**Background**

Small finishing shops coat plastic, metal and wooden goods by hand. Sprayers are hard to find, and coats vary from shift to shift. We sell finishing equipment from a catalogue and want to add a floor-standing six-axis robot arm that carries an automatic air spray gun. Our customers have a forklift and one fitter, but no robot specialist.

**Goals**

- Reach 1600 mm from the base axis to the wrist centre.
- Carry 10 kg at the tool face, with its centre up to 140 mm ahead of that face and 100 mm off the last axis.
- Turn ±180° at the base; every axis reaches at least 150°/s.
- Return to a taught point within ±0.2 mm.
- Know its position after a power cut, without a homing run.
- Let the fitter change any motor while the arm stays on its anchors.

**Constraints**

- 300 arms a year, built to order.
- Factory cost of at most €10,000, without the control cabinet.
- At most 210 kg, with floor mounting and gun.
- Floor plate within a 550 mm circle, held by M16 anchors.
- Tool face to ISO 9409-1-40-4-M6.
- The existing cabinet has six 220 V servo drives and supplies 5 kVA. Its cables end in heavy-duty rectangular plugs, sizes 16B and 10B.
- The gun needs paint out and back, atomising air, fan air and trigger air, at up to 0.6 MPa.
- Overspray settles on everything and is wiped off daily.
- If the controller fails, the base must not turn on and tear its cables.

We have machining, fabrication, painting and assembly shops. Foundries, moulders, gear cutters, heat treaters, platers, rubber converters and electronics suppliers are within a day's drive.

---

**1. Reach and wrist load set the arm**

The shoulder stands 170 mm ahead of the base axis. The upper arm is 700 mm long, and the wrist centre lies 720 mm along and 130 mm above the elbow axis. Stretched out, that gives 170 + 700 + √(720² + 130²) = 1602 mm.

The tool face is 122 mm beyond the wrist centre. The payload's centre can then be √(262² + 100²) = 280 mm from the wrist-bend axis, which makes 98.1 N × 0.280 m = 27.5 N m. On the last axis it makes 9.8 N m.

**2. A motor at each joint, with no parallel link**

A parallel link would put the elbow motor at the shoulder. That motor weighs 3 kg, so the link would save 3 × 9.81 × 0.7 = 21 N m of about 540 at the shoulder, and it would limit how far the elbow folds. It isn't worth its extra bearings. A balancer isn't needed either.

Cycloidal reducers drive J1 to J3, and strain-wave reducers J4 to J6. Both have little backlash, which the ±0.2 mm asks for. Loads marked * include estimated link weights.

| Axis | Motor, W | Ratio | Needed, N m | Rated, N m |
|---|---|---|---|---|
| J1 base | 1500 | 121 | acceleration only | 460 |
| J2 shoulder | 2000 | 121 | 540* | 600 |
| J3 elbow | 750 | 101 | 180* | 190 |
| J4 forearm roll | 400 | 50 | 30* | 33 |
| J5 wrist bend | 200 | 80 | 28.5* | 29 |
| J6 tool roll | 100 | 80 | 9.8 | 10 |

J1 turns about 105 kg m² with the arm out, the rotor included (estimate). Its 1200 N m peak reaches 150°/s in 2.62 × 105 / 1200 = 0.23 s.

**3. Cables through the middle of the base**

A motor on the base axis would be simplest, but the harness would then have to wind round the outside through 360°. J1 therefore has a hollow reducer. Its motor stands 88.5 mm off the axis and drives a 93-tooth gear with a 25-tooth pinion. A fixed steel tube guards the harness, and an acetal bush covers each of its ends. About 1.05 m of harness shares the twist, or 171° a metre.

**4. A stop that allows more than a full turn**

The base needs 360° plus overrun, which a fixed peg and dog can't give. A polyurethane buffer between two steel shoes therefore slides in a curved channel. The turret's dog pushes it to an abutment at either end, 33° from the middle, and the stop acts at ±183°.

The energy is ½ × 105 × 2.62² = 360 J. Taken in 26 mm with a straight rise of force, that means 2 × 360 / 0.026 = 28 kN. If the motor still pushes, it adds 1200 × 0.026 / 0.138 = 226 J at the buffer's 138 mm radius, so buffer, channel, dog and abutments must be sized for 586 J, or 45 kN over the same travel. J1's drive must itself be set to hold the base to 150°/s and 1200 N m, as a failed controller won't. A window at the back of the base lets the buffer out without lifting the arm.

**5. Iron below, cast aluminium above**

The base is ductile iron, where weight costs no torque. The cast links above it are A356-T6. Milling the upper arm from solid would start with a block of about 900 × 220 × 90 mm, or 48 kg, most of it chips. Die casting would need tools that 300 a year can't repay. Sand casting serves the cost target.

The upper arm is a closed box with walls about 7 mm thick. A steel ring under the output screws at J2 and J3 spreads their load over the casting.

The forearm is a 6061 tube, 92 mm outside and 76 mm inside. The payload makes 98.1 × 0.81 = 80 N m at its root, or 2 MPa. Its bore is sized by the coil of wrist leads inside it.

**6. A one-sided wrist with belts**

With their motors behind the elbow, J5 and J6 would need two more concentric shafts through J4. In the wrist the two motors weigh 1.8 kg and cost J3 only about 10 N m. They lie across the wrist body and drive 9 mm wide HTD 5M belts.

A fork would need a second bearing and a wider wrist. Instead one cheek carries the head on the J5 reducer's own bearing. The J6 drive passes through that hollow reducer on a shaft and turns the corner through a mitre pair. J5 therefore moves J6 slightly, and the controller corrects it.

J4's motor lies 45 mm below its axis, so the wrist leads can pass through the middle. A crossed-roller bearing, 55 × 120 × 15 mm, carries the forearm. The leads lie in a coil of four turns in the forearm, and 1.1 m of them share J4's twist, or 164° a metre.

**7. Paint lines outside**

A hollow wrist would hide the hoses, but it needs special bevel gears, and a blocked hose would mean dismantling. Five hoses run outside from a valve block on the elbow to the gun, so the fitter can change one in minutes. This also serves the cost target. Three supply hoses follow two 36 mm conduits up the arm.

**8. Position, sockets and floor**

Each motor has a brake and a multi-turn encoder. Two 3.6 V cells under their own cover keep the turns counted. The 16B and 10B sockets sit on one plate at the back of the base.

A welded riser, 130 mm high, carries the base. Its 480 mm foot has eight anchors on a 436 mm circle, outside the 390 mm drum, where a spanner reaches them. J2's 1500 N m peak alone puts 4 × 1500 / (8 × 0.436) = 1.7 kN on the worst anchor. The base stop's 45 kN puts 45 × 0.138 / (8 × 0.218) = 3.6 kN of shear on each. Whether the anchors and the floor bear both together isn't shown, and has to be worked out.

**Making**

- Castings: 3 mm of stock on machined faces and 1° to 3° of draft on most walls. Seats that must line up are bored in one set-up where they can be.
- Plates and flat lids: laser cut, then drilled or tapped where needed.
- Gears: 16MnCr5, hobbed, case hardened, bores ground.
- Seal tracks: hardened and plunge ground, with lead-in cones.
- Gaskets: die-cut from 1 mm expanded PTFE, squeezed to 0.8 mm, as they are drawn.
- Bought: motors, reducers, bearings, belts, mitre gears, seals, buffer, connectors, valve block and gun.

**Assembly and service**

1. Join the J1 reducer, turret and base; bolt them to the riser; push in the buffer.
2. Fit the J1 motor, the J2 drive and the upper arm.
3. Fit the elbow with its J3 drive.
4. Build J4 on the bench and slide it into the elbow as a cartridge. It comes out the same way for a motor change.
5. Bolt on the forearm tube and draw in the leads for the wrist. Build the wrist, tension its belts by sliding the motor plates, plug in its leads and bolt it on.
6. Draw in the harness, fit the connector plate, grease, set the zeros with gauge keys and pins, close the covers and fit the gun.

**Check**

- Reach: met, 1602 mm against 1600.
- Payload: to be tested. J6 has only 0.2 N m to spare, J5 0.5, J4 3, J3 about 10 and J2 about 60, the last four on estimated weights. The links must be weighed and these loads worked out again before release.
- Base range: met, ±180°.
- Speed: met. The slowest axes make 150°/s at about 3030 motor rpm. J6 needs 4800 of the 5000 allowed for 360°/s.
- Repeatability: to be tested.
- Position after a power cut: met while a cell has charge; cell life to be tested.
- Service on the anchors: met for all six motors, with the arm propped, since each brake comes out with its motor. Both belts and the buffer can be changed there too.
- Cost: not costed. Sand castings, laser-cut plates, bought drives and outside hoses serve it, but quotes have to be added up against the €10,000 first.
- Mass: 184 kg estimated against 210; to be weighed.
- Lifting by forklift: two M12 threads on each side of the turret are there for a bracket. The brackets aren't in the model yet; they have to be designed for the arm's weight.
- Floor plate: met, 480 mm of the 550 allowed. The riser's square top overhangs it, at 604 mm across its corners, and leaves 97 mm above the foot, so longer anchors must be set before the riser is lowered over them.
- Tool face: the standard's diameters, threads and pin hole are there; the depth of the recess, 4 mm, is to be checked against the standard.
- Supply: to be tested. The motors' shaft ratings add up to 4.95 kW at 220 V, which leaves almost nothing of the 5 kVA for losses; it relies on the axes not all working at full power at once. The controller must be set to hold their total draw to 5 kVA, which may slow some moves.
- Gun lines: all five are there; 0.6 MPa to be tested.
- Overspray: to be tested. Ketone thinners would swell NBR gaskets, so these are of expanded PTFE; whether the covers clamp it tightly enough is to be tested. Ketones would also swell FKM lips on J4's outer seal, so both its lips are of PTFE. Its jacket is still of FKM; whether that stays sound in its seat is to be tested.
- Base stop: not met if the motor still pushes, as it is sized for 360 J, not 586 J; to be tested at full speed once resized.

Still open: the arm is neither purged nor explosion-proof, so it mustn't work in a flammable atmosphere. Solvent paint makes one, so the housings must be purged and kept under pressure, with power cut if it drops; leakage, the cells, the valve coil and the cost have to be worked out. The purging, the stronger base stop, the stops for J2 and J3 and the lifting brackets aren't in the model below yet, and hold up its release. Only J1 has a hard stop; the controller alone limits the others. If it fails, J2 or J3 could crush someone, so both need buffered hard stops, whose load on the castings has to be worked out. The gun hoses allow the full range of J4, J5 or J6, but not all three ends at once. The controller has yet to be set to bar the poses that would tear one off.

design.py (build123d, millimetres) builds the pieces and their assembly, and ends with product, the parts list, where each made piece names the folder of its shop programs. Its other words: bodies: what moves as one, the first standing still; joins: how the copies of a body hold; joints: a tree, each at 0 in the pose drawn; stops: copies that meet at the end of a range; couples: gears, screws, belts and cables; followers: pushed along until they touch; cables: drawn only; order: each copy with the way it comes from, and how far; show: about six seconds of the product at work; stands: false if it is held, hung or bolted down; mounted: what a wall, door or bench holds; pushed: stays until it is moved on; yearly: how many are made in a year; spec: the ratings, loads, sizes and flows of such a product; drives: what moves each axis; tools: tool points with their payload. Part 1 of 5:

FILE: design.py
"""Six-axis spraying arm, 1600 mm reach, 10 kg, on its riser and with its gun."""
import math
from functools import cache
from typing import NamedTuple

from build123d import *


X, Y, Z, O = Vector(1, 0, 0), Vector(0, 1, 0), Vector(0, 0, 1), Vector(0, 0, 0)

# ---------------------------------------------------------------- axes
# Each link has its own frame: x forward, y to the robot's left, z up.
RISER_H = 130
J2_X, J2_Z = 170, 480
ARM_L = 700
J4_Z = 130
J5_X = 720
FLANGE_X = 122
POSE = dict(J1=-7, J2=10.5, J3=31, J4=20, J5=31, J6=-20)
TRAVEL = dict(J1=(-180, 180), J2=(-90, 90), J3=(-200, 75), J4=(-180, 180), J5=(-120, 120), J6=(-360, 360))

BASE = Pos(0, 0, RISER_H) * Rot(0, 0, -90)
TURRET = BASE * Rot(0, 0, POSE["J1"])
ARM = TURRET * Pos(J2_X, 0, J2_Z) * Rot(0, POSE["J2"], 0)
ELBOW = ARM * Pos(0, 0, ARM_L) * Rot(0, POSE["J3"], 0)
FOREARM = ELBOW * Pos(0, 0, J4_Z) * Rot(POSE["J4"], 0, 0)
HEAD = FOREARM * Pos(J5_X, 0, 0) * Rot(0, POSE["J5"], 0)
TOOL = HEAD * Pos(FLANGE_X, 0, 0) * Rot(POSE["J6"], 0, 0)

# ---------------------------------------------------------------- standard sizes
STOCK = 3  # on cast faces that are machined
DRAFT = 1.5
PLAY, TURNED_PLAY = 0.03, 0.1  # off a spigot that slides into its seat, and into a large one that is only turned
GRIP, BEARING_GRIP = 0.02, 0.01  # off a hole that a dowel is pressed into, and off a bearing's seat
DIAMOND_LAND, DIAMOND_FLANK = 0.2, 30  # of a diamond pin: the width of its two lands, x d, and the angle of its flanks
COLLAR_OVER, COLLAR_T, COLLAR_PLAY = 1.5, 1.5, 0.2  # its collar: how much wider than the shank, how thick, and how far under the joint face
GASKET_T = GASKET_GAP = 0.8  # the gaskets are cut from 1 mm sheet, and drawn as they are squeezed
PITCH = {3: 0.5, 4: 0.7, 5: 0.8, 6: 1, 8: 1.25, 10: 1.5, 12: 1.75, 16: 2}
TAP_DRILL = {3: 2.5, 4: 3.3, 5: 4.2, 6: 5, 8: 6.8, 10: 8.5, 12: 10.2, 16: 14}
CLEARANCE = {3: 3.4, 4: 4.5, 5: 5.5, 6: 6.6, 8: 9, 10: 11, 16: 18}
COUNTERBORE = {3: 6, 4: 8, 5: 9.5, 6: 11, 8: 15, 10: 18}
CAP_HEAD = {3: (5.5, 2.5), 4: (7, 3), 5: (8.5, 4), 6: (10, 5), 8: (13, 6), 10: (16, 8), 12: (18, 10), 16: (24, 14)}  # head, key
BUTTON_HEAD = {3: (5.7, 1.65, 2), 4: (7.6, 2.2, 2.5), 5: (9.5, 2.75, 3)}  # head, height, key
CAPTIVE_WASHER = (9, 0.8)  # across, thick: under the head of an M4 cap screw to ISO 10644
BALL_BEARINGS = {"698": (8, 19, 6), "6200": (10, 30, 9), "6805": (25, 37, 7), "6806": (30, 42, 7), "6816": (80, 100, 10)}
CORD = 2  # of the O-rings
BARB, BARB_PLAY, BARB_ROOM = 0.3, 0.1, 0.2  # of the acetal bushes that snap onto the ends of the tubes: its height, the play across and the room along
ZERO_KEY, ZERO_PIN = 6, 4  # the gauges that find the zero of J1 to J3, and of J4 to J6


# ---------------------------------------------------------------- sketch and feature helpers
def frame(at, way, x=None):
    way = Vector(way)
    across = x or (Y if abs(way.normalized().X) > 0.9 else X)
    return Plane(at, across - way * across.dot(way) / way.dot(way), way)


def side(y):
    """Sketch plane along the robot: its coordinates are x and z."""
    return Plane((0, y, 0), X, -Y)


def ring(at, way, pcd, count, start=0):
    plane = frame(at, way)
    return [plane.from_local_coords((X * pcd / 2).rotate(Axis.Z, start + 360 * k / count)) for k in range(count)]


def grid(xs, ys, zs):
    return [Vector(x, y, z) for x in xs for y in ys for z in zs]


def band(circles, grow=0):
    """The outline wrapped anticlockwise round circles (x, y, r); a negative r is a hollow bend."""
    rounds = [(Vector(x, y), r + grow) for x, y, r in circles]
    runs = []
    for (a, ra), (b, rb) in zip(rounds, rounds[1:] + rounds[:1]):
        out = (b - a).normalized().rotate(Axis.Z, -math.degrees(math.acos((ra - rb) / (b - a).length)))
        runs.append((a + out * ra, b + out * rb))
    edges = []
    for (p, q), (after, _) in zip(runs, runs[1:] + runs[:1]):
        edges += [Edge.make_line(p, q), Edge.make_tangent_arc(q, q - p, after)]
    return Face(Wire(edges))


def corners(x0, x1, y0, y1, r):
    return [(x0 + r, y0 + r, r), (x1 - r, y0 + r, r), (x1 - r, y1 - r, r), (x0 + r, y1 - r, r)]


def disc(d, x=0, y=0):
    return Face(Wire.make_circle(d / 2, Plane((x, y, 0))))


def polygon(points, r=0):
    face = Face(Wire.make_polygon(points))
    return face.fillet_2d(r, face.vertices()) if r else face


def rod(at, way, d, length):
    return Solid.make_cylinder(d / 2, length, frame(at, way))


def block(a, b):
    low = [min(p, q) for p, q in zip(a, b)]
    return Solid.make_box(*(abs(q - p) for p, q in zip(a, b)), Plane(low))


def drafted(face, way, height, edge=0, bevel=0, draft=DRAFT):
    """An extrusion with draft, its far edge bevelled and rounded."""
    solid = Solid.extrude_taper(face if face.normal_at().dot(way) > 0 else -face, way * height, draft)
    rim = lambda: solid.faces().sort_by(Axis(O, way))[-1].edges()
    if bevel:
        solid = solid.chamfer(bevel, None, rim())
    return solid.fillet(edge, rim()) if edge else solid


def parted(face, way, up, down, edge=0, draft=DRAFT):
    """Drafted both ways from the parting."""
    return drafted(face, way, up, edge, draft=draft) + drafted(face, -way, down, edge, draft=draft)


def creases(shape):
    """The sharp inside edges of a shape."""
    sides = {}
    for face in shape.faces():
        for edge in face.edges():
            sides.setdefault(edge, []).append(face)
    turn = lambda edge, a, b: a.normal_at(edge @ 0.5).cross(b.normal_at(edge @ 0.5)).dot(edge % 0.5)
    return [edge for edge, faces in sides.items() if len(faces) == 2 and turn(edge, *faces) < -0.34]


def spun(at, way, points, r=0):
    """A solid of revolution through points (radius, height), from the axis and back to it."""
    face = Face(Wire.make_polygon([(0, 0, points[0][1]), *((a, 0, h) for a, h in points), (0, 0, points[-1][1])]))
    if r:
        face = face.fillet_2d(r, [v for v in face.vertices() if v.X > 0])
    return Solid.revolve(face, 360, Axis.Z).moved(frame(at, way).location)


def stepped(at, way, steps):
    """The same through steps (diameter, from, to), with rounded corners: a core."""
    return spun(at, way, [(d / 2, h) for d, a, b in steps for h in (a, b)], 2)


class Groove(NamedTuple):
    """A shallow groove to the diameter d, from a square flank at start, away from the end that it is cut from. Its other flank may run out over the length ramp."""
    d: float
    start: float
    end: float
    inner: bool = False
    ramp: float = 0

    @property
    def rim(self):
        """The diameter at which it is clear of the work."""
        return self.d + (-1 if self.inner else 1)

    def section(self):
        run_out = self.end + math.copysign(self.ramp, self.end - self.start)
        return Face(Wire.make_polygon([(d / 2, 0, z) for d, z in ((self.rim, self.start), (self.d, self.start), (self.d, self.end), (self.rim, run_out))]))


class Round(NamedTuple):
    """A turned shape: steps (diameter, from, to) up the z axis, with its edges broken; a cone (across, along) may take the place of the first or the last outer one."""
    outside: list
    inside: list = ()
    edge: float = 0.5
    cone: tuple = ()
    top_cone: tuple = ()
    grooves: list = ()

    def contour(self, inner=False):
        steps, way, points = (self.inside, -1, []) if inner else (self.outside, 1, [])
        for k, (d, a, b) in enumerate(steps):
            for z, up, n in ((a, 1, k - 1), (b, -1, k + 1)):
                if 0 <= n < len(steps):
                    rise = way * (d - steps[n][0]) / 2
                else:
                    rise = 0 if inner and z not in self.ends else 9
                c = min(self.edge, rise / 2, (b - a) / 3)
                cone = {-1: self.cone, len(steps): self.top_cone}.get(n)
                across, along = cone if cone and not inner else (c, c)
                points += [(d / 2 - way * across, z), (d / 2, z + up * along)][::up] if c >= 0.2 else [(d / 2, z)]
        return points

    @property
    def ends(self):
        return self.outside[0][1], self.outside[-1][2]

    def section(self):
        inner, (low, high) = self.contour(True), self.ends
        if not inner:
            inner = [(0, low), (0, high)]
        if inner[0][1] > low:
            inner = [(0, low), (0, inner[0][1]), *inner]
        if inner[-1][1] < high:
            inner = [*inner, (0, inner[-1][1]), (0, high)]
        face = Face(Wire.make_polygon([(r, 0, z) for r, z in self.contour() + inner[::-1]]))
        return face - [groove.section() for groove in self.grooves] if self.grooves else face


class Facing(NamedTuple):
    """All that lies in the box from a to b is faced off; way points out of the face."""
    a: tuple
    b: tuple
    way: Vector

    def solids(self):
        return [block(self.a, self.b)]


def faced(at, way, reach=900):
    plane = frame(at, way)
    return Facing(tuple(plane.from_local_coords((-reach, -reach, 0))), tuple(plane.from_local_coords((reach, reach, 100))), way)


class Seat(NamedTuple):
    """A round seat with its lead-in; fit: H7."""
    at: tuple
    way: Vector
    d: float
    depth: float
    fit: bool = False
    lead: float = 0.5

    def solids(self):
        r = self.d / 2
        mouth = [(r, -self.lead), (r + self.lead, 0)] if self.lead else [(r, 0)]
        return [spun(self.at, self.way, [(r, -self.depth), *mouth])]


def sealed_seat(at, way, d, depth):
    """A pilot bore with the recess for an O-ring at its mouth."""
    return [Seat(at, way, d + 1.6 * CORD, 1.3 * CORD, lead=0.3), Seat(Vector(at) - way * 1.3 * CORD, way, d, depth - 1.3 * CORD, True, 0)]


def face_seal(at, way, bore):
    """The recess for an O-ring that is squeezed between two faces."""
    return Seat(at, way, bore + 2 * CORD, 0.8 * CORD, lead=0)


class Pocket(NamedTuple):
    """A pocket whose outline is wrapped round circles of the plane, which lies at its mouth."""
    plane: Plane
    way: Vector
    circles: list
    depth: float

    def outline(self, grow=0):
        return self.plane * band(self.circles, grow)

    def solids(self):
        return [Solid.extrude(self.outline(), -self.way * self.depth)]


class Track(Pocket):
    """A slot from the first circle to the second, bent round the plane's origin."""

    def outline(self, grow=0):
        start, end = (Vector(x, y) for x, y, _ in self.circles)
        with BuildSketch(mode=Mode.PRIVATE) as slot:
            SlotArc(Edge.make_three_point_arc(start, (start + end).normalized() * start.length, end), 2 * (self.circles[0][2] + grow))
        return self.plane * slot.face()


def track(r, half, width, top=0, depth=0, middle=180, way=Z):
    """A track round the z axis that runs by the angle half to either side of its middle."""
    ends = [(X * r).rotate(Axis.Z, middle + hand * half) for hand in (-1, 1)]
    return Track(Plane.XY.offset(top), way, [(p.X, p.Y, width / 2) for p in ends], depth)


class Sector(NamedTuple):
    """Part of a ring round the z axis, to either side of -x. Each end is flat, and lies so far beyond the radius at the angle half."""
    inner: float
    outer: float
    half: float
    beyond: float
    corner: float
    top: float
    depth: float
    way: Vector = Z

    def outline(self, grow=0):
        apex = X * (self.beyond + grow) / math.sin(math.radians(self.half))
        with BuildSketch(mode=Mode.PRIVATE) as sketch:
            Circle(self.outer + grow)
            Circle(self.inner - grow, mode=Mode.SUBTRACT)
            add(polygon([apex, *(apex - X.rotate(Axis.Z, hand * self.half) * 4 * self.outer for hand in (-1, 1))]), mode=Mode.INTERSECT)
            fillet(sketch.vertices().filter_by(lambda v: v.X < 0 and abs(v.Y) > 1), max(self.corner + grow, 0.5))
        return Plane.XY.offset(self.top) * sketch.faces().sort_by(Axis.X)[0]

    def solids(self):
        return [Solid.extrude(self.outline(), -self.way * self.depth)]


class Holes(NamedTuple):
    """Holes from their mouths. end: point, flat or through. tap: the thread's size, to the depth given as thread."""
    at: list
    way: Vector
    d: float
    depth: float
    end: str = "through"
    tap: int = 0
    thread: float = 0
    pitch: float = 0
    reamed: bool = False

    def from_behind(self):
        return self._replace(at=[Vector(p) - self.way * self.depth for p in self.at], way=-self.way)

    def solids(self):
        r = self.d / 2
        steps = [(r, -self.depth), (r, 0)]
        if self.tap:
            core = [(r, -self.depth), (r, -self.thread)] if self.thread < self.depth else []
            steps = [*core, (self.tap / 2, -self.thread), (self.tap / 2, 0)]
        if self.end == "point":
            steps = [(0.01, -self.depth - 0.6 * r), *steps]
        return [spun(p, self.way, steps) for p in self.at]


class Bolts(NamedTuple):
    """Screws across a joint face: at lies on it, way points to the heads, grip is what they clamp."""
    at: list
    way: Vector
    size: int
    length: float
    grip: float
    kind: str = "ISO4762"

    def on(self, place):
        return self._replace(at=[(place * Pos(p)).position for p in self.at], way=(place * Pos(self.way)).position - place.position)

    def lifted(self, height):
        return [Vector(p) + self.way * height for p in self.at]

    def tapped(self, through=0, under=0):
        pitch = PITCH[self.size]
        thread = through or math.ceil(self.length - self.grip + 1.5 * pitch)
        depth = through or math.ceil(thread + 2 * pitch)
        return Holes(self.lifted(-under), self.way, TAP_DRILL[self.size], depth, "through" if through else "point", self.size, thread, pitch)

    def clear(self, from_face=False, over=0):
        if from_face:
            return Holes(self.lifted(over), -self.way, CLEARANCE[self.size], self.grip - over)
        return Holes(self.lifted(self.grip), self.way, CLEARANCE[self.size], self.grip - over)

    def sunk(self, depth, d=0):
        return Holes(self.lifted(self.grip + depth), self.way, d or COUNTERBORE[self.size], depth, "flat")

    def scallops(self, plane, centre, width, depth):
        """Grooves for the heads, open away from the centre."""
        spots = [plane.to_local_coords(Vector(p)) for p in self.at]
        outs = [p + Vector(p.X - centre[0], p.Y - centre[1]).normalized() * width for p in spots]
        mouth = plane.offset(plane.to_local_coords(self.lifted(self.grip + depth)[0]).Z)
        return [Pocket(mouth, self.way, [(p.X, p.Y, width / 2), (q.X, q.Y, width / 2)], depth) for p, q in zip(spots, outs)]

    def screws(self):
        screw = make_screw(self.kind, self.size, self.length)
        return [frame(p, self.way).location * screw for p in self.lifted(self.grip)]


class Grub(NamedTuple):
    """A radial set screw: its tip lies at tip from the z axis, in a hub of radius hub."""
    z: float
    tip: float
    hub: float
    size: int
    length: float

    def hole(self):
        depth = self.hub - self.tip + 1
        return Holes([Vector(self.hub, 0, self.z)], X, TAP_DRILL[self.size], depth, "through", self.size, depth, PITCH[self.size])

    def screw(self):
        return frame((self.tip + self.length, 0, self.z), X).location * make_screw("ISO4026", self.size, self.length)


def dowel_holes(at, way, d, depth):
    return Holes(at, way, d, depth, "point", reamed=True)


class Dowels(NamedTuple):
    """Pins across a joint face: at lies on it. They are pressed into the piece behind it, and stand out by rise along way.
    Where a pilot or a round pin centres the joint, the pin that clocks it is a diamond pin, set with its relief along the line to that centre.
    Its collar lies in a counterbore, where the other piece shuts it in"""
    at: list
    way: Vector
    d: float
    length: float
    rise: float
    relief: Vector = None  # none: the pins are round

    def on(self, place):
        turn = lambda way: way and (place * Pos(way)).position - place.position
        return self._replace(at=[(place * Pos(p)).position for p in self.at], way=turn(self.way), relief=turn(self.relief))

    def round_pin(self):
        """The first of a pair."""
        return self._replace(at=self.at[:1])

    def diamond_pin(self):
        """The second of a pair."""
        return self._replace(at=self.at[1:], relief=(self.at[1] - self.at[0]).normalized())

    def tight(self):
        """The holes, and the counterbore for the collar of the last pin."""
        return dowel_holes(self.at, self.way, self.d - GRIP, self.length - self.rise + 1), Holes(self.at[-1:], self.way, self.d + COLLAR_OVER + 0.5, COLLAR_T + COLLAR_PLAY, "flat")

    def slip(self, through=0):
        if through:
            return Holes(self.at, -self.way, self.d, through, reamed=True)
        return dowel_holes(self.at, -self.way, self.d, self.rise + 1)

    def pins(self):
        pin = make_diamond_pin(self.d, self.length, self.rise) if self.relief else make_dowel(self.d, self.length)
        return [frame(p + self.way * (self.rise - self.length), self.way, self.relief).location * pin for p in self.at]


def zero_slot(at, way, out, gauge, depth, reach=20):
    """Half of the slot that a gauge enters when its axis stands at zero; it runs from at along out"""
    return Pocket(frame(at, way, out), way, [(0, 0, gauge / 2), (reach, 0, gauge / 2)], depth)


def port(at, way, depth, end="through"):
    """A grease port, M10 x 1."""
    return Holes([Vector(at)], way, 9, depth, end, 10, min(depth, 12), 1)


def cut(*features):
    """Takes machined features off the part that is being built."""
    if features:
        add([solid for feature in features for solid in feature.solids()], clean=False, mode=Mode.SUBTRACT)


def involute(module, teeth, backlash):
    """Points (radius, angle from the middle of the tooth) up one flank."""
    pitch = module * teeth / 2
    base, root, tip = pitch * math.cos(math.radians(20)), pitch - 1.25 * module, pitch + module
    roll = lambda r: math.tan(math.acos(base / r)) - math.acos(base / r)
    half = (math.pi * module / 2 - backlash) / (2 * pitch) + roll(pitch)
    radii = [max(base, root) + (tip - max(base, root)) * k / 4 for k in range(5)]
    return [(root, math.degrees(half))] * (root < base) + [(r, math.degrees(half - roll(r))) for r in radii]


class Gear(NamedTuple):
    module: float
    teeth: int
    low: float
    high: float
    backlash: float = 0.06

    @property
    def outside(self):
        return self.module * (self.teeth + 2)

    def outline(self):
        """A tooth stands on +x."""
        flank, step, edges = involute(self.module, self.teeth, self.backlash), 360 / self.teeth, []
        for k in range(self.teeth):
            up, down, after = ([Vector(r, 0).rotate(Axis.Z, step * n + way * a) for r, a in flank] for n, way in ((k, -1), (k, 1), (k + 1, -1)))
            edges += [Edge.make_three_point_arc(*points[-5::2]) for points in (up, down)]
            edges += [Edge.make_line(*points[:2]) for points in (up, down) if len(points) > 5]
            edges += [Edge.make_line(up[-1], down[-1]), Edge.make_line(down[0], after[0])]
        return Face(Wire(edges))


# ---------------------------------------------------------------- motors
class Plug(NamedTuple):
    """An angled, keyed plug, screwed onto a socket that stands on z = 0."""
    thread: int
    d: float
    rise: float
    reach: float
    amps: int  # of a power contact
    grams: int

    @property
    def socket_l(self):
        return self.thread / 2

    @property
    def outlet(self):
        return Vector(self.reach, 0, self.rise)


M23, M17, M12 = Plug(23, 26, 33, 55, 30, 120), Plug(17, 20, 24, 40, 14, 55), Plug(12, 15, 18, 28, 8, 20)
LEAD_OUTLET = (10, 8, 9)  # where a flying lead leaves a small motor, along +x: length, width, height


class Motor(NamedTuple):
    """A servo motor: its flange face is z = 0 and its shaft points up. Motors and their sizes"""
    watts: int
    flange: float
    pilot: float
    pilot_l: float
    pcd: float
    screw: int
    plate: float
    length: float
    shaft: float
    shaft_l: float
    key: float  # its width; 0 for a shaft with a flat
    grams: int
    plug: Plug = None  # none: it has flying leads

    def bolts(self, length):
        return Bolts(ring(O, Z, self.pcd, 4, 45), -Z, self.screw, length, self.plate)

    @property
    def brake_z(self):
        return -round(0.58 * self.length)

    @property
    def encoder_z(self):
        return -round(0.82 * self.length)

    def socket(self, hand):
        """Where the socket or the outlet for power (1) or the encoder (-1) stands on the back of the brake."""
        x, y = (-0.1 * self.flange, 0.37 * self.flange) if self.plug else ((self.flange - LEAD_OUTLET[0]) / 2, 7)
        return frame((x, hand * y, self.encoder_z), -Z).location

    @property
    def outlet(self):
        return self.plug.outlet if self.plug else Vector(LEAD_OUTLET[0] / 2, 0, LEAD_OUTLET[2] - LEAD_OUTLET[1] / 2)


MOTORS = dict(
    J1=Motor(1500, 110, 95, 5, 130, 8, 12, 185, 19, 42, 6, 6500, M23),
    J2=Motor(2000, 130, 110, 6, 145, 8, 12, 225, 22, 55, 6, 9500, M23),
    J3=Motor(750, 80, 70, 5, 90, 6, 8, 145, 19, 35, 6, 3000, M17),
    J4=Motor(400, 60, 50, 3, 70, 5, 7, 125, 14, 30, 5, 1600, M12),
    J5=Motor(200, 60, 50, 3, 70, 5, 7, 100, 11, 25, 0, 1150),
    J6=Motor(100, 40, 30, 2.5, 46, 4, 5, 122, 8, 25, 0, 650),
)
FLAT = 0.5  # depth of the flat on a shaft
KEY_RISE = 2.3  # of a key above its shaft

# ---------------------------------------------------------------- riser
RISER_TOP_T, RISER_FOOT_T, RISER_DRUM_D, RISER_WALL = 18, 15, 390, 6
RISER_OPENING, RISER_FOOT_BORE = 320, 330
RISER_FOOT_D, ANCHOR_PCD, ANCHORS = 480, 436, 8  # a flange for M16 anchors outside the drum, where a ring spanner reaches them

# ---------------------------------------------------------------- base
FOOT, FOOT_CORNER, FOOT_T = 430, 70, 20
FOOT_NEAR, FOOT_FAR = 143, 188
DRUM_D, BASE_H, BASE_WALL = 372, 244, 7
DECK_LOW, DECK_HIGH = 176, 197
PANEL_X, PANEL_HALF, PANEL_LOW, PANEL_HIGH, PANEL_T, PANEL_RIM = -222, 105, 22, 150, 4, 16
PANEL_Z = (PANEL_LOW + PANEL_HIGH) / 2
FOOT_BOLTS = Bolts(grid((-FOOT_NEAR, FOOT_NEAR), (-FOOT_FAR, FOOT_FAR), [0]) + grid((-FOOT_FAR, FOOT_FAR), (-FOOT_NEAR, FOOT_NEAR), [0]), Z, 16, 40, FOOT_T)
FOOT_DOWELS = Dowels(grid((-165, 165), [165], [0]), Z, 12, 20, 8)

# The booth's paint, return and air hoses end at a block on the foot
BULKHEAD_AT, BULKHEAD, BULKHEAD_X = Vector(-95, -200, FOOT_T - 1), (60, 18, 20), (-13, 0, 13)
BULKHEAD_BOLTS = Bolts(grid((-24, 24), [0], [0]), Z, 5, 30, BULKHEAD[2]).on(Pos(BULKHEAD_AT))

# Connector panel and what it carries
PANEL = frame((PANEL_X - GASKET_GAP - PANEL_T, 0, PANEL_Z), X).location
PANEL_BOLTS = Bolts(grid([PANEL_X], (-96, 0, 96), (PANEL_LOW + 8, PANEL_HIGH - 8)), -X, 5, 12, PANEL_T + GASKET_GAP)
SOCKET_W, SOCKET_WINDOW_W, SOCKET_T, SOCKET_BACK = 43, 35, 4, 16


class Socket(NamedTuple):
    """A bulkhead housing: its place on the panel, the length of its window, and the pitch of its screws."""
    x: float
    window: float
    pitch: float

    def bolts(self):
        return Bolts(grid((-16, 16), (-self.pitch / 2, self.pitch / 2), [0]), -Z, 4, 8, SOCKET_T)


POWER_SOCKET, SIGNAL_SOCKET = Socket(-60, 86, 103), Socket(10, 65, 83)  # sizes 16B and 10B, with 12 between their levers
SOCKET_SCREWS = POWER_SOCKET.bolts()._replace(at=[p + X * socket.x for socket in (POWER_SOCKET, SIGNAL_SOCKET) for p in socket.bolts().at])
BOARD_X, BOARD, STANDOFF_H = 72, (30, 84, 1.6), 8
BOARD_BOLTS = Bolts(grid((-10.5, 10.5), (-37.5, 37.5), [0]), Z, 3, 6, BOARD[2])
BOARD_PLACE = Pos(BOARD_X, 0, PANEL_T + STANDOFF_H)

# The cells lie outside the panel, under a cover of their own
HOLDER_X, HOLDER, CELL_D, CELL_L = 69, (36, 56, 13), 14.3, 50.3
HOLDER_PLACE = frame(X * HOLDER_X, -Z).location
HOLDER_BOLTS = Bolts(grid([0], (-33, 33), [0]), Z, 3, 6, 3)
BATTERY_OUTLINE, BATTERY_ROOM, BATTERY_COVER_H, BATTERY_ROOF = corners(-23, 23, -52, 52, 6), corners(-19.5, 19.5, -41, 41, 4.5), 20, 2.5
BATTERY_BOLTS = Bolts(grid([0], (-46, 46), [0]), Z, 4, 25, BATTERY_COVER_H + GASKET_GAP)
GROMMET_AT, GROMMET = Vector(54.5, 35.5), Round([(8, -1.5, 0), (5, 0, PANEL_T), (8, PANEL_T, PANEL_T + 1.5)], [(2.5, -1.5, PANEL_T + 1.5)], 0.3)

# ---------------------------------------------------------------- J1, all
TURRET_Z, SHELF_Z = BASE_H + 2, 310
J1_PLACE = frame((0, 0, TURRET_Z), -Z).location
J1_PILOT, J1_OUT_D, J1_OUT_Z, J1_RATIO = 182, 150, 52, 32.54
J1_CASE = Round([(J1_PILOT - PLAY, -18, 0), (222, 0, 20), (182, 20, 46)], [(152, -18, 46)])
J1_CARRIER = Round([(151.8, -17, 46), (J1_OUT_D - PLAY, 46, J1_OUT_Z)], [(77, -17, 10), (57, 10, J1_OUT_Z)])
J1_INPUT = Round([(53 - PLAY, -24, -21), (76, -21, 9)], [(47, -24, 9)])
J1_CASE_BOLTS = Bolts(ring(O, Z, 204, 12, 15), Z, 8, 40, 20)
J1_OUT_BOLTS = Bolts(ring((0, 0, J1_OUT_Z), Z, 122, 9, 20), Z, 10, 35, TURRET_Z - J1_OUT_Z - DECK_LOW)
J1_DOWEL = Dowels([Vector(61, 0, J1_OUT_Z)], -Z, 10, 20, 10, X)
J1_PORT, J1_FACE_RING = (0, 44), 100

# A steel dog under the turret carries a buffer along a curved channel in the base, to an abutment that it meets 3 degrees past the range either way.
# The buffer is a polyurethane spring between two steel shoes. An overrun at full speed with the arm out and loaded brings 360 J, the rotor's included;
# the spring takes them in 26 mm, at 28 kN. Buffer and dog are seen and changed through a window at the back of the base
BUFFER_D, BUFFER_BORE, BUFFER_L, SHOE_D, SHOE_T = 50, 17, 80, 56, 15  # the spring to ISO 10069-1
STOP_R, STOP_Z, STOP_HALF = 138, TURRET_Z - 1 - SHOE_D / 2, BUFFER_L / 2 + SHOE_T
DOG_ANGLE, OVERRUN = 30, 3  # degrees; at the first, from the middle of the buffer, a flank of the dog lies flat on a shoe
STOP_TRAVEL = DOG_ANGLE + OVERRUN
SHOE = Round([(SHOE_D, 0, SHOE_T), (BUFFER_BORE + 0.5, SHOE_T, SHOE_T + 14)], edge=1, cone=(7, 7))
SHOES = [frame((-STOP_R, hand * STOP_HALF, STOP_Z), -Y * hand).location for hand in (1, -1)]
CHANNEL_R, CHANNEL_FLOOR, KERB_R, KERB_Z, ABUTMENT_ANGLE, ABUTMENT_TOP = 173, STOP_Z - SHOE_D / 2, 129, DECK_HIGH - 4, 13, 232
CHANNEL = Sector(115, CHANNEL_R, STOP_TRAVEL, STOP_HALF, 7.5, BASE_H, BASE_H - KERB_Z)
DOG_PLACE, DOG_T = Pos(0, 0, TURRET_Z) * Rot(0, 0, 180), 14  # its flange is let into the turret, flush with the underside
DOG_POST = Sector(138, 159, DOG_ANGLE, -STOP_HALF, 2, 0, 43)
DOG_R, DOG_W, DOG_HALF = (DOG_POST.inner + DOG_POST.outer) / 2, 24, 16
DOG_FLANGE, DOG_GROOVE_Z = track(DOG_R, DOG_HALF, DOG_W), TURRET_Z - DOG_POST.depth - 1.5
DOG_BOLTS = Bolts([Vector(x, y, DOG_T) for x, y, _ in DOG_FLANGE.circles], -Z, 8, 25, 5.5)
STOP_COVER_X, STOP_COVER_T, STOP_COVER_HALF, STOP_WINDOW_HALF, WEEP = -163, 20, 101, 62, 2
STOP_COVER_BOLTS = Bolts(grid([STOP_COVER_X], (-92, 92), (200, 233)), -X, 6, 30, STOP_COVER_T)

J1_GEAR_Z = TURRET_Z + 21
J1_WHEEL, J1_PINION = Gear(1.5, 93, 0, 15), Gear(1.5, 25, 0, 17)
J1_CENTRES = J1_WHEEL.module * (J1_WHEEL.teeth + J1_PINION.teeth) / 2
J1_BEARING_Z = J1_GEAR_Z + 19
CENTRE_GEAR = Round([(J1_WHEEL.outside, 0, 15), (85, 15, 19), (80.01, 19, 29)], [(53, 0, 4), (47, 4, 29)])
CENTRE_GEAR_BOLTS = Bolts(ring(O, Z, 63, 6), Z, 5, 25, 16)
J1_PINION_BLANK = Round([(J1_PINION.outside, 0, 17), (33, 17, 35)], [(MOTORS["J1"].shaft, 0, 35)])
J1_PINION_GRUB, J1_PINION_WELL = Grub(26, MOTORS["J1"].shaft / 2 + KEY_RISE, 16.5, 4, 4), 43
J1_MOTOR = frame((-J1_CENTRES, 0, SHELF_Z), -Z).location
J1_MOTOR_BOLTS = MOTORS["J1"].bolts(25).on(J1_MOTOR)
J1_PINION_PLACE = Pos(-J1_CENTRES, 0, J1_GEAR_Z - 1)

TUBE_D, TUBE_PILOT, TUBE_SEAL = 45, 50, (60, 7)
TUBE_BORE, TUBE_LOW, TUBE_TOP, TRACK_L, TRACK_STOCK = 39, -5, SHELF_Z + 4 - DECK_LOW, 20, 0.1
CABLE_BUSH_L, CABLE_BARB_Z = 12, 8
# The lip seal runs on a hardened, plunge-ground track, and is led onto it by a cone; a groove in each end of the bore takes the barb of a bush
CABLE_TUBE = Round([(76, TUBE_LOW, 0), (TUBE_PILOT - PLAY, 0, 14), (TUBE_D + 2 * TRACK_STOCK, 14, TUBE_TOP - TRACK_L), (TUBE_D, TUBE_TOP - TRACK_L, TUBE_TOP)],
                   [(TUBE_BORE, TUBE_LOW, TUBE_TOP)], 0.8, top_cone=(1.2, 3),
                   grooves=[Groove(TUBE_BORE + 2 * BARB + BARB_PLAY, end + way * CABLE_BARB_Z, end + way * CABLE_BUSH_L, True) for end, way in ((TUBE_LOW, 1), (TUBE_TOP, -1))])
CABLE_TUBE_BOLTS = Bolts(ring(O, Z, 64, 4, 45), -Z, 5, 12, 5)
CABLE_BUSH = Round([(44, -3, 0), (TUBE_BORE + 2 * BARB, 0, CABLE_BUSH_L)], [(35, -3, CABLE_BUSH_L)], 0.8, top_cone=(0.8, 3),
                   grooves=[Groove(TUBE_BORE - BARB_PLAY, CABLE_BARB_Z + BARB_ROOM, 0)])
CABLE_BUSHES = [frame(Z * (DECK_LOW + end), way).location for end, way in zip(CABLE_TUBE.ends, (Z, -Z))]

# ---------------------------------------------------------------- turret, hood and shoulder cover
DISC_T, GEAR_CASE_D, NECK_R, NECK_HALF, NECK_BLEND = 15, 228, 165, 106, 10
CROWN_R, CROWN_RISE = 100, 8  # the disc's top rises toward the middle
WEB_X, WEB_T, WEB_HALF = -134, 12, 102  # across the turret, from the disc up to the shelf
BARREL_R, JOINT_Y, SEAM_Y, WALL_X, WALL_TOP = 106, -108, 112, 58, 524
SHELF_T, BARREL_MOUTH, TURRET_FLOOR = 14, 178, TURRET_Z + 36
SHELF = [(80, 82, 24), (-140, 82, 24), (-222, 66, 24), (-222, -66, 24), (-140, -82, 24), (80, -82, 24)]
WINDOW = Vector(WALL_X, 0, 385)  # for the harness
LIFTING, LIFTING_PAD, LIFTING_TOP = ((0, 142), (69, 122)), 30, TURRET_Z + 27  # on each side of the disc, two M12 threads for a lifting bracket
TAIL = (102, 345, 40)
COVER_Y, COVER_BEVEL = 208, 32
TEARDROP = [(J2_X, J2_Z, BARREL_R), TAIL]
COVER_BOLTS = Bolts(ring((J2_X, SEAM_Y, J2_Z), -Y, 192, 3, 0) + [Vector(96, SEAM_Y, 320)], Y, 6, 35, 24)
HOOD_HALF, HOOD_BACK, HOOD_TOP, HOOD_WALL, HOOD_DRAFT, HOOD_FLANGE = 86, -178, 520, 5, 3, 10
BOX_HALF, BOX_BACK, BOX_TOP = 66, -240, 366
HOOD_BOLTS = Bolts(grid((28, -115), (-97, 97), [SHELF_Z]) + grid([-205], (-80, 80), [SHELF_Z]), Z, 6, 20, HOOD_FLANGE - 1)

# Flanged elbows at the ends of the two conduits
CONDUIT_D, GLAND_FLANGE, GLAND_T, GLAND_BORE, GLAND_RISE, GLAND_REACH = 36, (60, 66), 6, 34, 38, 52
GLAND_BOLTS = Bolts(grid((-23, 23), (-26.5, 26.5), [0]), Z, 5, 14, GLAND_T)
J1_FILLER, J2_FILLER, J3_FILLER = (8, 62, SHELF_Z), (WALL_X, JOINT_Y + 39, J2_Z), (-96, JOINT_Y + 26, 0)  # grease ports
TURRET_GLAND = frame((92, JOINT_Y, 334), -Y).location

# ---------------------------------------------------------------- J2 and J3, all
OUT_Z, OUT_FACE_RING, HUB_WALL, CLAMP_RING_T = 34, 50, 18, 4
J2_PLACE = frame((J2_X, JOINT_Y, J2_Z), -Y).location
J2_PILOT, J2_OUT_D, J2_RATIO, J2_MOTOR_Y = 150, 146, 121, -46
J2_CASE = Round([(J2_PILOT - PLAY, -34, 0), (183, 0, 20), (150, 20, 28)], [(128, -34, 28)])
J2_OUTPUT = Round([(127.8, -33, 28.5), (J2_OUT_D - PLAY, 28.5, OUT_Z)], [(37, -33, OUT_Z)])
J2_INPUT = Round([(36, -52, -2), (24, -2, 22)], [(MOTORS["J2"].shaft, -52, -7)])
J2_CASE_BOLTS = Bolts(ring(O, Z, 167, 16, 11.25), Z, 8, 40, 20)
J2_OUT_BOLTS = Bolts(ring((0, 0, OUT_Z), Z, 104, 15, 12), Z, 10, 40, HUB_WALL + CLAMP_RING_T)
J2_CLAMP_RING, J2_DOWEL = (122, 84), Dowels([Vector(37, 0, OUT_Z)], -Z, 10, 20, 10, X)  # the steel ring spreads the screws' load over the casting
J2_INPUT_BOLT = Bolts([Z * -7], Z, 6, 40, 29)
J2_MOTOR = frame((J2_X, J2_MOTOR_Y, J2_Z), -Y, -X).location
J2_MOTOR_BOLTS = MOTORS["J2"].bolts(25).on(J2_MOTOR)

J3_PLACE = frame((0, JOINT_Y, 0), -Y).location
J3_PILOT, J3_OUT_D, J3_RATIO, J3_MOTOR_Y = 116, 112, 101, -59
J3_CASE = Round([(J3_PILOT - PLAY, -28, 0), (145, 0, 20), (116, 20, 28)], [(100, -28, 28)])
J3_OUTPUT = Round([(99.8, -27, 28.5), (J3_OUT_D - PLAY, 28.5, OUT_Z)], [(31, -27, OUT_Z)])
J3_INPUT = Round([(30, -42, -8), (20, -8, 22)], [(MOTORS["J3"].shaft, -42, -14)])
J3_CASE_BOLTS = Bolts(ring(O, Z, 131, 12, 15), Z, 6, 35, 20)
J3_OUT_BOLTS = Bolts(ring((0, 0, OUT_Z), Z, 78, 12, 15), Z, 8, 35, HUB_WALL + CLAMP_RING_T)
J3_CLAMP_RING, J3_DOWEL = (96, 60), Dowels([Vector(45, 0, OUT_Z)], -Z, 6, 16, 8, X)
J3_INPUT_BOLT = Bolts([Z * -14], Z, 6, 50, 36)
J3_MOTOR = frame((0, J3_MOTOR_Y, 0), -Y, -X).location
J3_MOTOR_BOLTS = MOTORS["J3"].bolts(18).on(J3_MOTOR)
J1_ZERO, J2_ZERO, J3_ZERO, ZERO_DEPTH = Vector(181, 0, 0), Vector(101, 0, 12), Vector(-82, 0, 0), 8  # where the zero slots begin, from each axis

# ---------------------------------------------------------------- upper arm
ROOT_R, TOP_R, WAIST, WAIST_Z, WAIST_R = 104, 86, 70, 470, 1300
ARM_OUTLINE = [(0, 0, ROOT_R), (WAIST + WAIST_R, WAIST_Z, -WAIST_R), (0, ARM_L, TOP_R), (-WAIST - WAIST_R, WAIST_Z, -WAIST_R)]
ARM_IN, ARM_PARTING, ARM_OUT, ARM_WALL, ARM_EDGE = -115, -150, -184, 7, 9
HUB_Y, HUB_WALL_Y = JOINT_Y - 3, JOINT_Y - OUT_Z - HUB_WALL
ROOT_OUT, TOP_OUT, LID_T = -198, -188, 2
ARM_PAD_Y = ARM_OUT - 5
ARM_GLANDS = [frame((0, ARM_PAD_Y, 160), -Y, -Z).location, frame((0, ARM_PAD_Y, 440), -Y, Z).location]
ROOT_PLACE, TOP_PLACE = J3_PLACE, Pos(0, 0, ARM_L) * J3_PLACE
ROOT_WELL, TOP_WELL = 128, 102
ROOT_LID, TOP_LID = frame((0, ROOT_OUT, 0), -Y).location, frame((0, TOP_OUT, ARM_L), -Y).location
ROOT_LID_BOLTS = Bolts(ring(O, Z, ROOT_WELL + 20, 6), Z, 4, 10, LID_T, "ISO7380")
TOP_LID_BOLTS = Bolts(ring(O, Z, TOP_WELL + 20, 6), Z, 4, 10, LID_T, "ISO7380")

# ---------------------------------------------------------------- elbow
ELBOW_R, CAP_Y, CAP_R, CAP_END, CAP_BEVEL = 95, 72, 91, 195, 27
CASE_HALF, CASE_TOP, CASE_CHIN, CASE_FRONT, CASE_BACK, CASE_SILL, ELBOW_WALL = 67, 197, 36, 116, -105, 64, 7
BACK_COVER_H = 40
CAP_BOLTS, CAP_GROOVE = Bolts(ring((0, CAP_Y, 0), -Y, 164, 4), Y, 5, 55, 45), 23
FRONT_OPENING = corners(-51, 51, 50, 181, 12)
BACK_OPENING = corners(-50, 50, 82, 176, 14)
NOSE_BOLTS = Bolts(grid([CASE_FRONT], (-56, 56), (47, 186)), X, 6, 20, 8)
NOSE_DOWELS = Dowels(grid([CASE_FRONT], (-59, 59), [72]), X, 6, 16, 6)
BACK_BOLTS = Bolts(grid([CASE_BACK], (-56, 56), (76, 186)), -X, 5, 30, 20)
ELBOW_GLAND = frame((-55, 0, CASE_TOP), Z, X - Y).location
VALVE = Pos(50, 0, CASE_TOP)
VALVE_SIZE, VALVE_LEAD = (56, 84, 36), Vector(-10, 34, CASE_TOP)
VALVE_BOLTS = Bolts(grid((-18, 18), (-50, 50), [0]), Z, 5, 14, 5)

LOOM_PLACE, LOOM_T, LOOM_X, LOOM_Z = frame(X * CASE_BACK, -X, -Y).location, 4, (-36, -18, 18, 36), 146
LOOM_BOLTS = Bolts(grid((-20, 20), [182], [0]), Z, 4, 12, LOOM_T)
LOOM_OUTLINE = [(LOOM_X[0], LOOM_Z, 11), (LOOM_X[-1], LOOM_Z, 11), *((p.X, p.Y, 7) for p in LOOM_BOLTS.at[::-1])]
LOOM_COLLAR, LOOM_SOCKET_L = 2, 12
LOOM_SOCKETS = [LOOM_PLACE * frame((x, LOOM_Z, LOOM_T + LOOM_COLLAR), Z, -Y).location for x in LOOM_X]

# ---------------------------------------------------------------- J4
NOSE_R, NOSE_X, NOSE_CONE = 65, 166, ((148, 65), (120, 112))
J4_SEAT_X, J4_PILOT, J4_OUT_PILOT, J4_RATIO = 136, 70, 28, 50
J4_SEAL = (100, 120, 10)  # both lips of PTFE: flush with the nose, its lip toward the grease and its dust lip outward
NOSE_END = NOSE_X + 2 + J4_SEAL[2]
J4_FILLERS = [frame((125, 0, CASE_TOP), Z).location, frame((125, -CASE_HALF, J4_Z), -Y).location]  # grease in, and air out
J4_PLACE = frame((J4_SEAT_X, 0, J4_Z), X).location
J4_CASE = Round([(60, -20, -8), (90, -8, 0), (J4_PILOT - PLAY, 0, 11)], [(BALL_BEARINGS["6806"][1], -20, -13), (39, -13, -12), (54.2, -12, 11)])
J4_OUTPUT = Round([(54, -11, 13)], [(49, -11, -1), (21, -1, 9), (J4_OUT_PILOT, 9, 13)])
# The input runs in a 6805 in the motor mount and a 6806 in the reducer's cover, with the wheel between them; each takes the thrust one way, with 0.2 of float
MOUNT_X, MOUNT_WALL, END_FLOAT = 82, 14, 0.2
INPUT_BEARING_X = {"6805": MOUNT_X + MOUNT_WALL - BALL_BEARINGS["6805"][2], "6806": J4_SEAT_X + J4_CASE.ends[0]}
J4_INPUT_END, J4_JOURNAL_END = INPUT_BEARING_X["6805"] - J4_SEAT_X, MOUNT_X + MOUNT_WALL + END_FLOAT - J4_SEAT_X
J4_INPUT = Round([(24.99, J4_INPUT_END, J4_JOURNAL_END), (28, J4_JOURNAL_END, -39), (30 - PLAY, -39, -20), (30.01, -20, -13), (33, -13, -11.5), (48, -11.5, -3)], [(21, J4_INPUT_END, -3)])
J4_CASE_BOLTS = Bolts(ring(O, Z, 80, 8), -Z, 4, 16, 8)
J4_OUT_BOLTS = Bolts(ring((0, 0, 13), Z, 38, 8), Z, 5, 25, 18)
ROLLER_BORE, ROLLER_D, ROLLER_W = 55, 120, 15  # crossed-roller bearing RU85
ROLLER_PLACE = frame((NOSE_X - ROLLER_W, 0, J4_Z), X).location
ROLLER_BOLTS = Bolts(ring(O, Z, 105, 8, 22.5), Z, 5, 18, 9.5)
HUB_BOLTS = Bolts(ring((0, 0, ROLLER_W), Z, 65, 8, 22.5), Z, 5, 18, 9)

# The hub's z = 0 is the front face of the bearing, the tube's its own back face.
TUBE_X, WRIST_X, FOREARM_D, FOREARM_BORE, GUIDE_D = NOSE_END + 11, 462, 92, 80, 20
HUB_PLACE, TUBE_PLACE = frame((NOSE_X, 0, 0), X).location, frame((TUBE_X, 0, 0), X).location
HUB_FACE, TUBE_L = TUBE_X - NOSE_X, WRIST_X - TUBE_X
HUB_BACK, HUB_NOSE, HUB_NECK, SLEEVE_BORE = -17, -20.5, NOSE_END + 1 - NOSE_X, 90
HUB = Round([(J4_OUT_PILOT - 0.01, HUB_NOSE, HUB_BACK), (ROLLER_BORE - 0.01, HUB_BACK, 0), (76, 0, 1), (SLEEVE_BORE + 0.08, 1, HUB_NECK), (128, HUB_NECK, HUB_FACE),
             (FOREARM_BORE - TURNED_PLAY, HUB_FACE, HUB_FACE + 4)], [(GUIDE_D, HUB_NOSE, HUB_FACE + 4)])
# Both lip seals run on hardened, plunge-ground steel, and are led onto it by a cone
SEAL_SLEEVE = Round([(J4_SEAL[0], 0.5, HUB_NECK)], [(SLEEVE_BORE, 0.5, HUB_NECK)], cone=(1.4, 2.5))
GUIDE_TRACK, GUIDE_BACK, GUIDE_FRONT, GUIDE_CONE, GUIDE_BARB_Z = GUIDE_D - 0.02, -94, HUB_FACE + 15, (0.8, 2.5), 4
GUIDE_TUBE = Round([(GUIDE_TRACK, GUIDE_BACK, HUB_NOSE), (GUIDE_D + 0.04, HUB_NOSE, HUB_FACE + 4), (25, HUB_FACE + 4, HUB_FACE + 7), (GUIDE_TRACK, HUB_FACE + 7, GUIDE_FRONT)],
                   [(17, GUIDE_BACK, GUIDE_FRONT)], 0.3, GUIDE_CONE, GUIDE_CONE,
                   [Groove(GUIDE_TRACK - 2 * BARB - BARB_PLAY, end + way * GUIDE_BARB_Z, end + way * (GUIDE_BARB_Z + 2.5), ramp=1.3) for end, way in ((GUIDE_BACK, 1), (GUIDE_FRONT, -1))])
# A cap on each end of the tube keeps the leads off the steel; it is pressed over the cone until its barb snaps into the groove
GUIDE_BUSH = Round([(25, -4, 7)], [(16, -4, 0), (GUIDE_TRACK - 2 * BARB, 0, 7)], 0.8, grooves=[Groove(GUIDE_TRACK + BARB_PLAY, GUIDE_BARB_Z + BARB_ROOM, 0, True)])
GUIDE_BUSHES = [frame(Z * end, way).location for end, way in zip(GUIDE_TUBE.ends, (Z, -Z))]
WRIST_R, WRIST_PILOT = 57, 86
FOREARM_TUBE = Round([(128, 0, 8), (FOREARM_D, 8, TUBE_L - 10), (2 * WRIST_R, TUBE_L - 10, TUBE_L), (WRIST_PILOT - PLAY, TUBE_L, TUBE_L + 4)],
                     [(FOREARM_BORE, 0, 6), (FOREARM_BORE - 4, 6, TUBE_L + 4)])
TUBE_PCD, WRIST_PCD = 111, 103
TUBE_BOLTS, TUBE_DOWEL = Bolts(ring(O, Z, TUBE_PCD, 12, 15), Z, 5, 16, 8), Dowels([X * TUBE_PCD / 2], Z, 5, 12, 6, X)
WRIST_BOLTS, WRIST_DOWEL = Bolts(ring(Z * TUBE_L, Z, WRIST_PCD, 8, 22.5), -Z, 5, 18, 10), Dowels([Vector(WRIST_PCD / 2, 0, TUBE_L)], -Z, 5, 12, 6, X)
J4_ZERO_R = 64.5

J4_GEAR = Gear(1, 45, 8, 18)
J4_CENTRES = J4_GEAR.module * J4_GEAR.teeth
GEAR_X, GUIDE_SEAL = MOUNT_X + MOUNT_WALL + 1, (28, 4)
GUIDE_SEAL_X = INPUT_BEARING_X["6805"] - 1 - GUIDE_SEAL[1]
J4_WHEEL_BLANK = Round([(41, 0, 8), (J4_GEAR.outside, 8, 18), (33, 18, 19)], [(30, 0, 19)])
J4_PINION_BLANK = Round([(30, 0, 8), (J4_GEAR.outside, 8, 18)], [(MOTORS["J4"].shaft, 0, 18)])
J4_WHEEL_GRUB, J4_PINION_GRUB = Grub(4, 15 - FLAT, 20.5, 4, 6), Grub(4, MOTORS["J4"].shaft / 2 + KEY_RISE, 15, 4, 5)
J4_MOTOR = frame((MOUNT_X, 0, J4_Z - J4_CENTRES), X, Z).location
J4_MOTOR_BOLTS = MOTORS["J4"].bolts(16).on(J4_MOTOR)
J4_WHEEL_PLACE, J4_PINION_PLACE = (frame((GEAR_X, 0, z), X, Z).location for z in (J4_Z, J4_Z - J4_CENTRES))
MOUNT_OUTLINE = corners(-49, 49, 52, 179, 12)
MOUNT_BOLTS = Bolts(grid([CASE_FRONT], (-40, 40), (80, 168)), -X, 5, 45, CASE_FRONT - MOUNT_X)

MOUNT_DOWELS = Dowels(grid([CASE_FRONT], (-40, 40), [96]), -X, 5, 12, 6)

LUG_T, LUG_L, EARTH_BOSS_Y, TIE_POST_L = 1, 17, ARM_IN - 16, 80
EARTH_BOLT, TIE_POST_STUD = Bolts([O], Z, 5, 8, LUG_T), Bolts([O], Z, 6, 11, 0)
EARTHS = [frame((-35, 30, DECK_LOW), -Z, -X - Y * 2).location, frame((0, EARTH_BOSS_Y, ARM_GLANDS[0].position.Z), -Y, Z).location,
          Pos(97, 42, CASE_TOP), frame((7, 18, -2), Y, -Z).location]  # base, upper arm, elbow, gun
HARNESS_X = (POWER_SOCKET.x + SIGNAL_SOCKET.x) / 2
WRIST_POST, POST_OFFSET = X * (WRIST_X + 5), 12  # on a tongue in the wrist's mouth; the middle of the loom lies so far beside each of its posts
TIE_POSTS = [Pos(HARNESS_X, -21, PANEL_T), Pos(28, -50, SHELF_Z), frame(Y * (J4_Z + POST_OFFSET), -Z).location, frame(WRIST_POST, -X).location]  # panel, turret, loom plate, wrist

# The flying leads of the J5 and J6 motors end in latching in-line sockets, each coded for its own plug. They are plugged by hand in front of the open
# forearm, where the loom's coil lets them be drawn well out, and are then tied to the wrist's post. A socket's mouth is z = 0, its latch on +y.
COUPLING_X, COUPLING_H, COUPLING_W, SOCKET_L, PLUG_L, PLUG_NOSE = 430, 8, dict(power=10, encoder=13), 17, 8, 7
COUPLINGS = {f"{joint} {kind}": (width, frame((COUPLING_X, -4 - row * width, up * COUPLING_H / 2), X, Y * up).location)
             for joint, row in (("J6", 0.5), ("J5", 1.5)) for (kind, width), up in zip(COUPLING_W.items(), (1, -1))}

# ---------------------------------------------------------------- wrist
BODY_X, BODY_FRONT, BODY_FAR, CHEEK_IN, FLOOR_Y, CHEEK_OUT, CHEEK_R, CHEEK_HALF = 480, 634, -58, 39, 54, 74, 60, 57
CHEEK = [(J5_X, 0, CHEEK_R), (BODY_X + 14, CHEEK_HALF - 14, 14), (BODY_X + 14, 14 - CHEEK_HALF, 14)]
CHEEK_FACED_D, J5_ZERO_X = 160, 58  # the cheek is faced where the head swings, 2 clear of it
FAR_SIDE = [(602, -19, 13), (602, 19, 13), (BODY_X + 14, 31, 14), (BODY_X + 14, -31, 14)]
BELT_WELL = [(J5_X, 0, 48), (495, 37, 8), (495, -37, 8)]
MOTOR_WELL = [(599, -15, 7), (599, 15, 7), (494, 27, 7), (494, -27, 7)]
BELT_COVER_Y, KEYHOLE_Y, KEYHOLE_R, KEYHOLE_HALF, COVER_WALL = 90, 104, 40, 26, 4.5
RAMP = ((BODY_X, 82), (558, KEYHOLE_Y))
BELT_COVER_BOLTS = Bolts(grid((520, 625), [CHEEK_OUT], (-51.5, 51.5)) + grid([J5_X + 54], [CHEEK_OUT], [0]) + grid([J5_X], [CHEEK_OUT], (-54, 54)), Y, 4, 16, 8)
SIDE_COVER_T, TONGUE_T = 3, 14
SIDE_COVER_BOLTS = Bolts(grid([500], [BODY_FAR], (-39, 39)) + grid([590], [BODY_FAR], (-28, 28)), -Y, 4, 10, SIDE_COVER_T + GASKET_GAP, "ISO7380")

J5_PLACE = frame((J5_X, FLOOR_Y, 0), -Y).location
J5_PILOT, J5_OUT_D, J5_OUT_Z, J5_RATIO = 66, 56, 20, 80
J5_SPIGOT, J5_SHAFT, J5_COLLAR_Y = 60, 22, 64.5
J5_CASE = Round([(J5_SPIGOT - PLAY, -10, -8), (84, -8, 0), (J5_PILOT - PLAY, 0, 15)], [(40.2, -10, -4), (56.2, -4, 15)])
J5_OUTPUT = Round([(J5_OUT_D - PLAY, -3, J5_OUT_Z)], [(46, -3, 7), (16, 7, J5_OUT_Z)])
J5_INPUT = Round([(J5_SHAFT - 0.01, -21, FLOOR_Y - J5_COLLAR_Y), (40, FLOOR_Y - J5_COLLAR_Y, -3.5), (45, -3.5, 6)], [(14, -21, 6)])
J5_CASE_PCD, J5_OUT_PCD = 75, 42
J5_CASE_BOLTS = Bolts(ring(O, Z, J5_CASE_PCD, 8, 22.5), -Z, 4, 14, 8)
J5_OUT_BOLTS, J5_DOWEL = Bolts(ring(Z * J5_OUT_Z, Z, J5_OUT_PCD, 8, 22.5), Z, 4, 18, 10), Dowels([Vector(J5_OUT_PCD / 2, 0, J5_OUT_Z)], -Z, 4, 12, 6, X)

# A bridge on the J5 reducer's case reaches over the J5 pulley and holds the outer bearing of the cross shaft; its z is the wrist's y
BRIDGE_Y, BRIDGE_ROOF, BRIDGE_BEARING_Y, BRIDGE_TOP, BRIDGE_GAP = FLOOR_Y + J5_CASE_BOLTS.grip, 77.5, 78.5, 84.5, 28
BRIDGE_BOLTS = Bolts(ring(Z * BRIDGE_Y, Z, J5_CASE_PCD, 4, -90)[:3], Z, 4, 12, 5)
BRIDGE = Round([(90, BRIDGE_Y, BRIDGE_Y + BRIDGE_BOLTS.grip), (66, BRIDGE_Y + BRIDGE_BOLTS.grip, BRIDGE_TOP)],
               [(J5_SPIGOT, BRIDGE_Y, BRIDGE_ROOF), (16, BRIDGE_ROOF, BRIDGE_BEARING_Y), (19 - BEARING_GRIP, BRIDGE_BEARING_Y, BRIDGE_TOP)], 0.3)

# HTD 5M belts, 9 wide, set to 40 N (J5) and 25 N (J6) a span. The pulleys have the HTD 5M groove: a round bottom, flanks that open, rounded tips
BELT_PITCH, BELT_W, BELT_BACK, PITCH_LINE = 5, 9, 1.7, 0.57
GROOVE_DEPTH, GROOVE_R, GROOVE_FLANK, GROOVE_TIP_R = 2.16, 1.56, 7, 0.48
J5_TEETH, J6_TEETH, J5_BELT, J6_BELT = 32, 20, 560, 375
J5_MOTOR_X, J6_MOTOR_X = (J5_X - (belt - teeth * BELT_PITCH) / 2 for belt, teeth in ((J5_BELT, J5_TEETH), (J6_BELT, J6_TEETH)))
J5_BELT_Y, J6_BELT_Y, PLATE_T, PLATE_HALF, PLATE_SLOT = 65.5, 86.5, 5, 44, 4
J5_PLATE, J6_PLATE = (frame((x, FLOOR_Y, 0), Y, -X).location for x in (J5_MOTOR_X, J6_MOTOR_X))
J5_PLATE_W, J6_PLATE_W = 60, 54
SADDLE_RISE, SADDLE_HALF = 18, 21  # the J6 plate lifts its motor between the spans of the J5 belt, so that the J6 belt pulls on the shaft, 19 from the flange
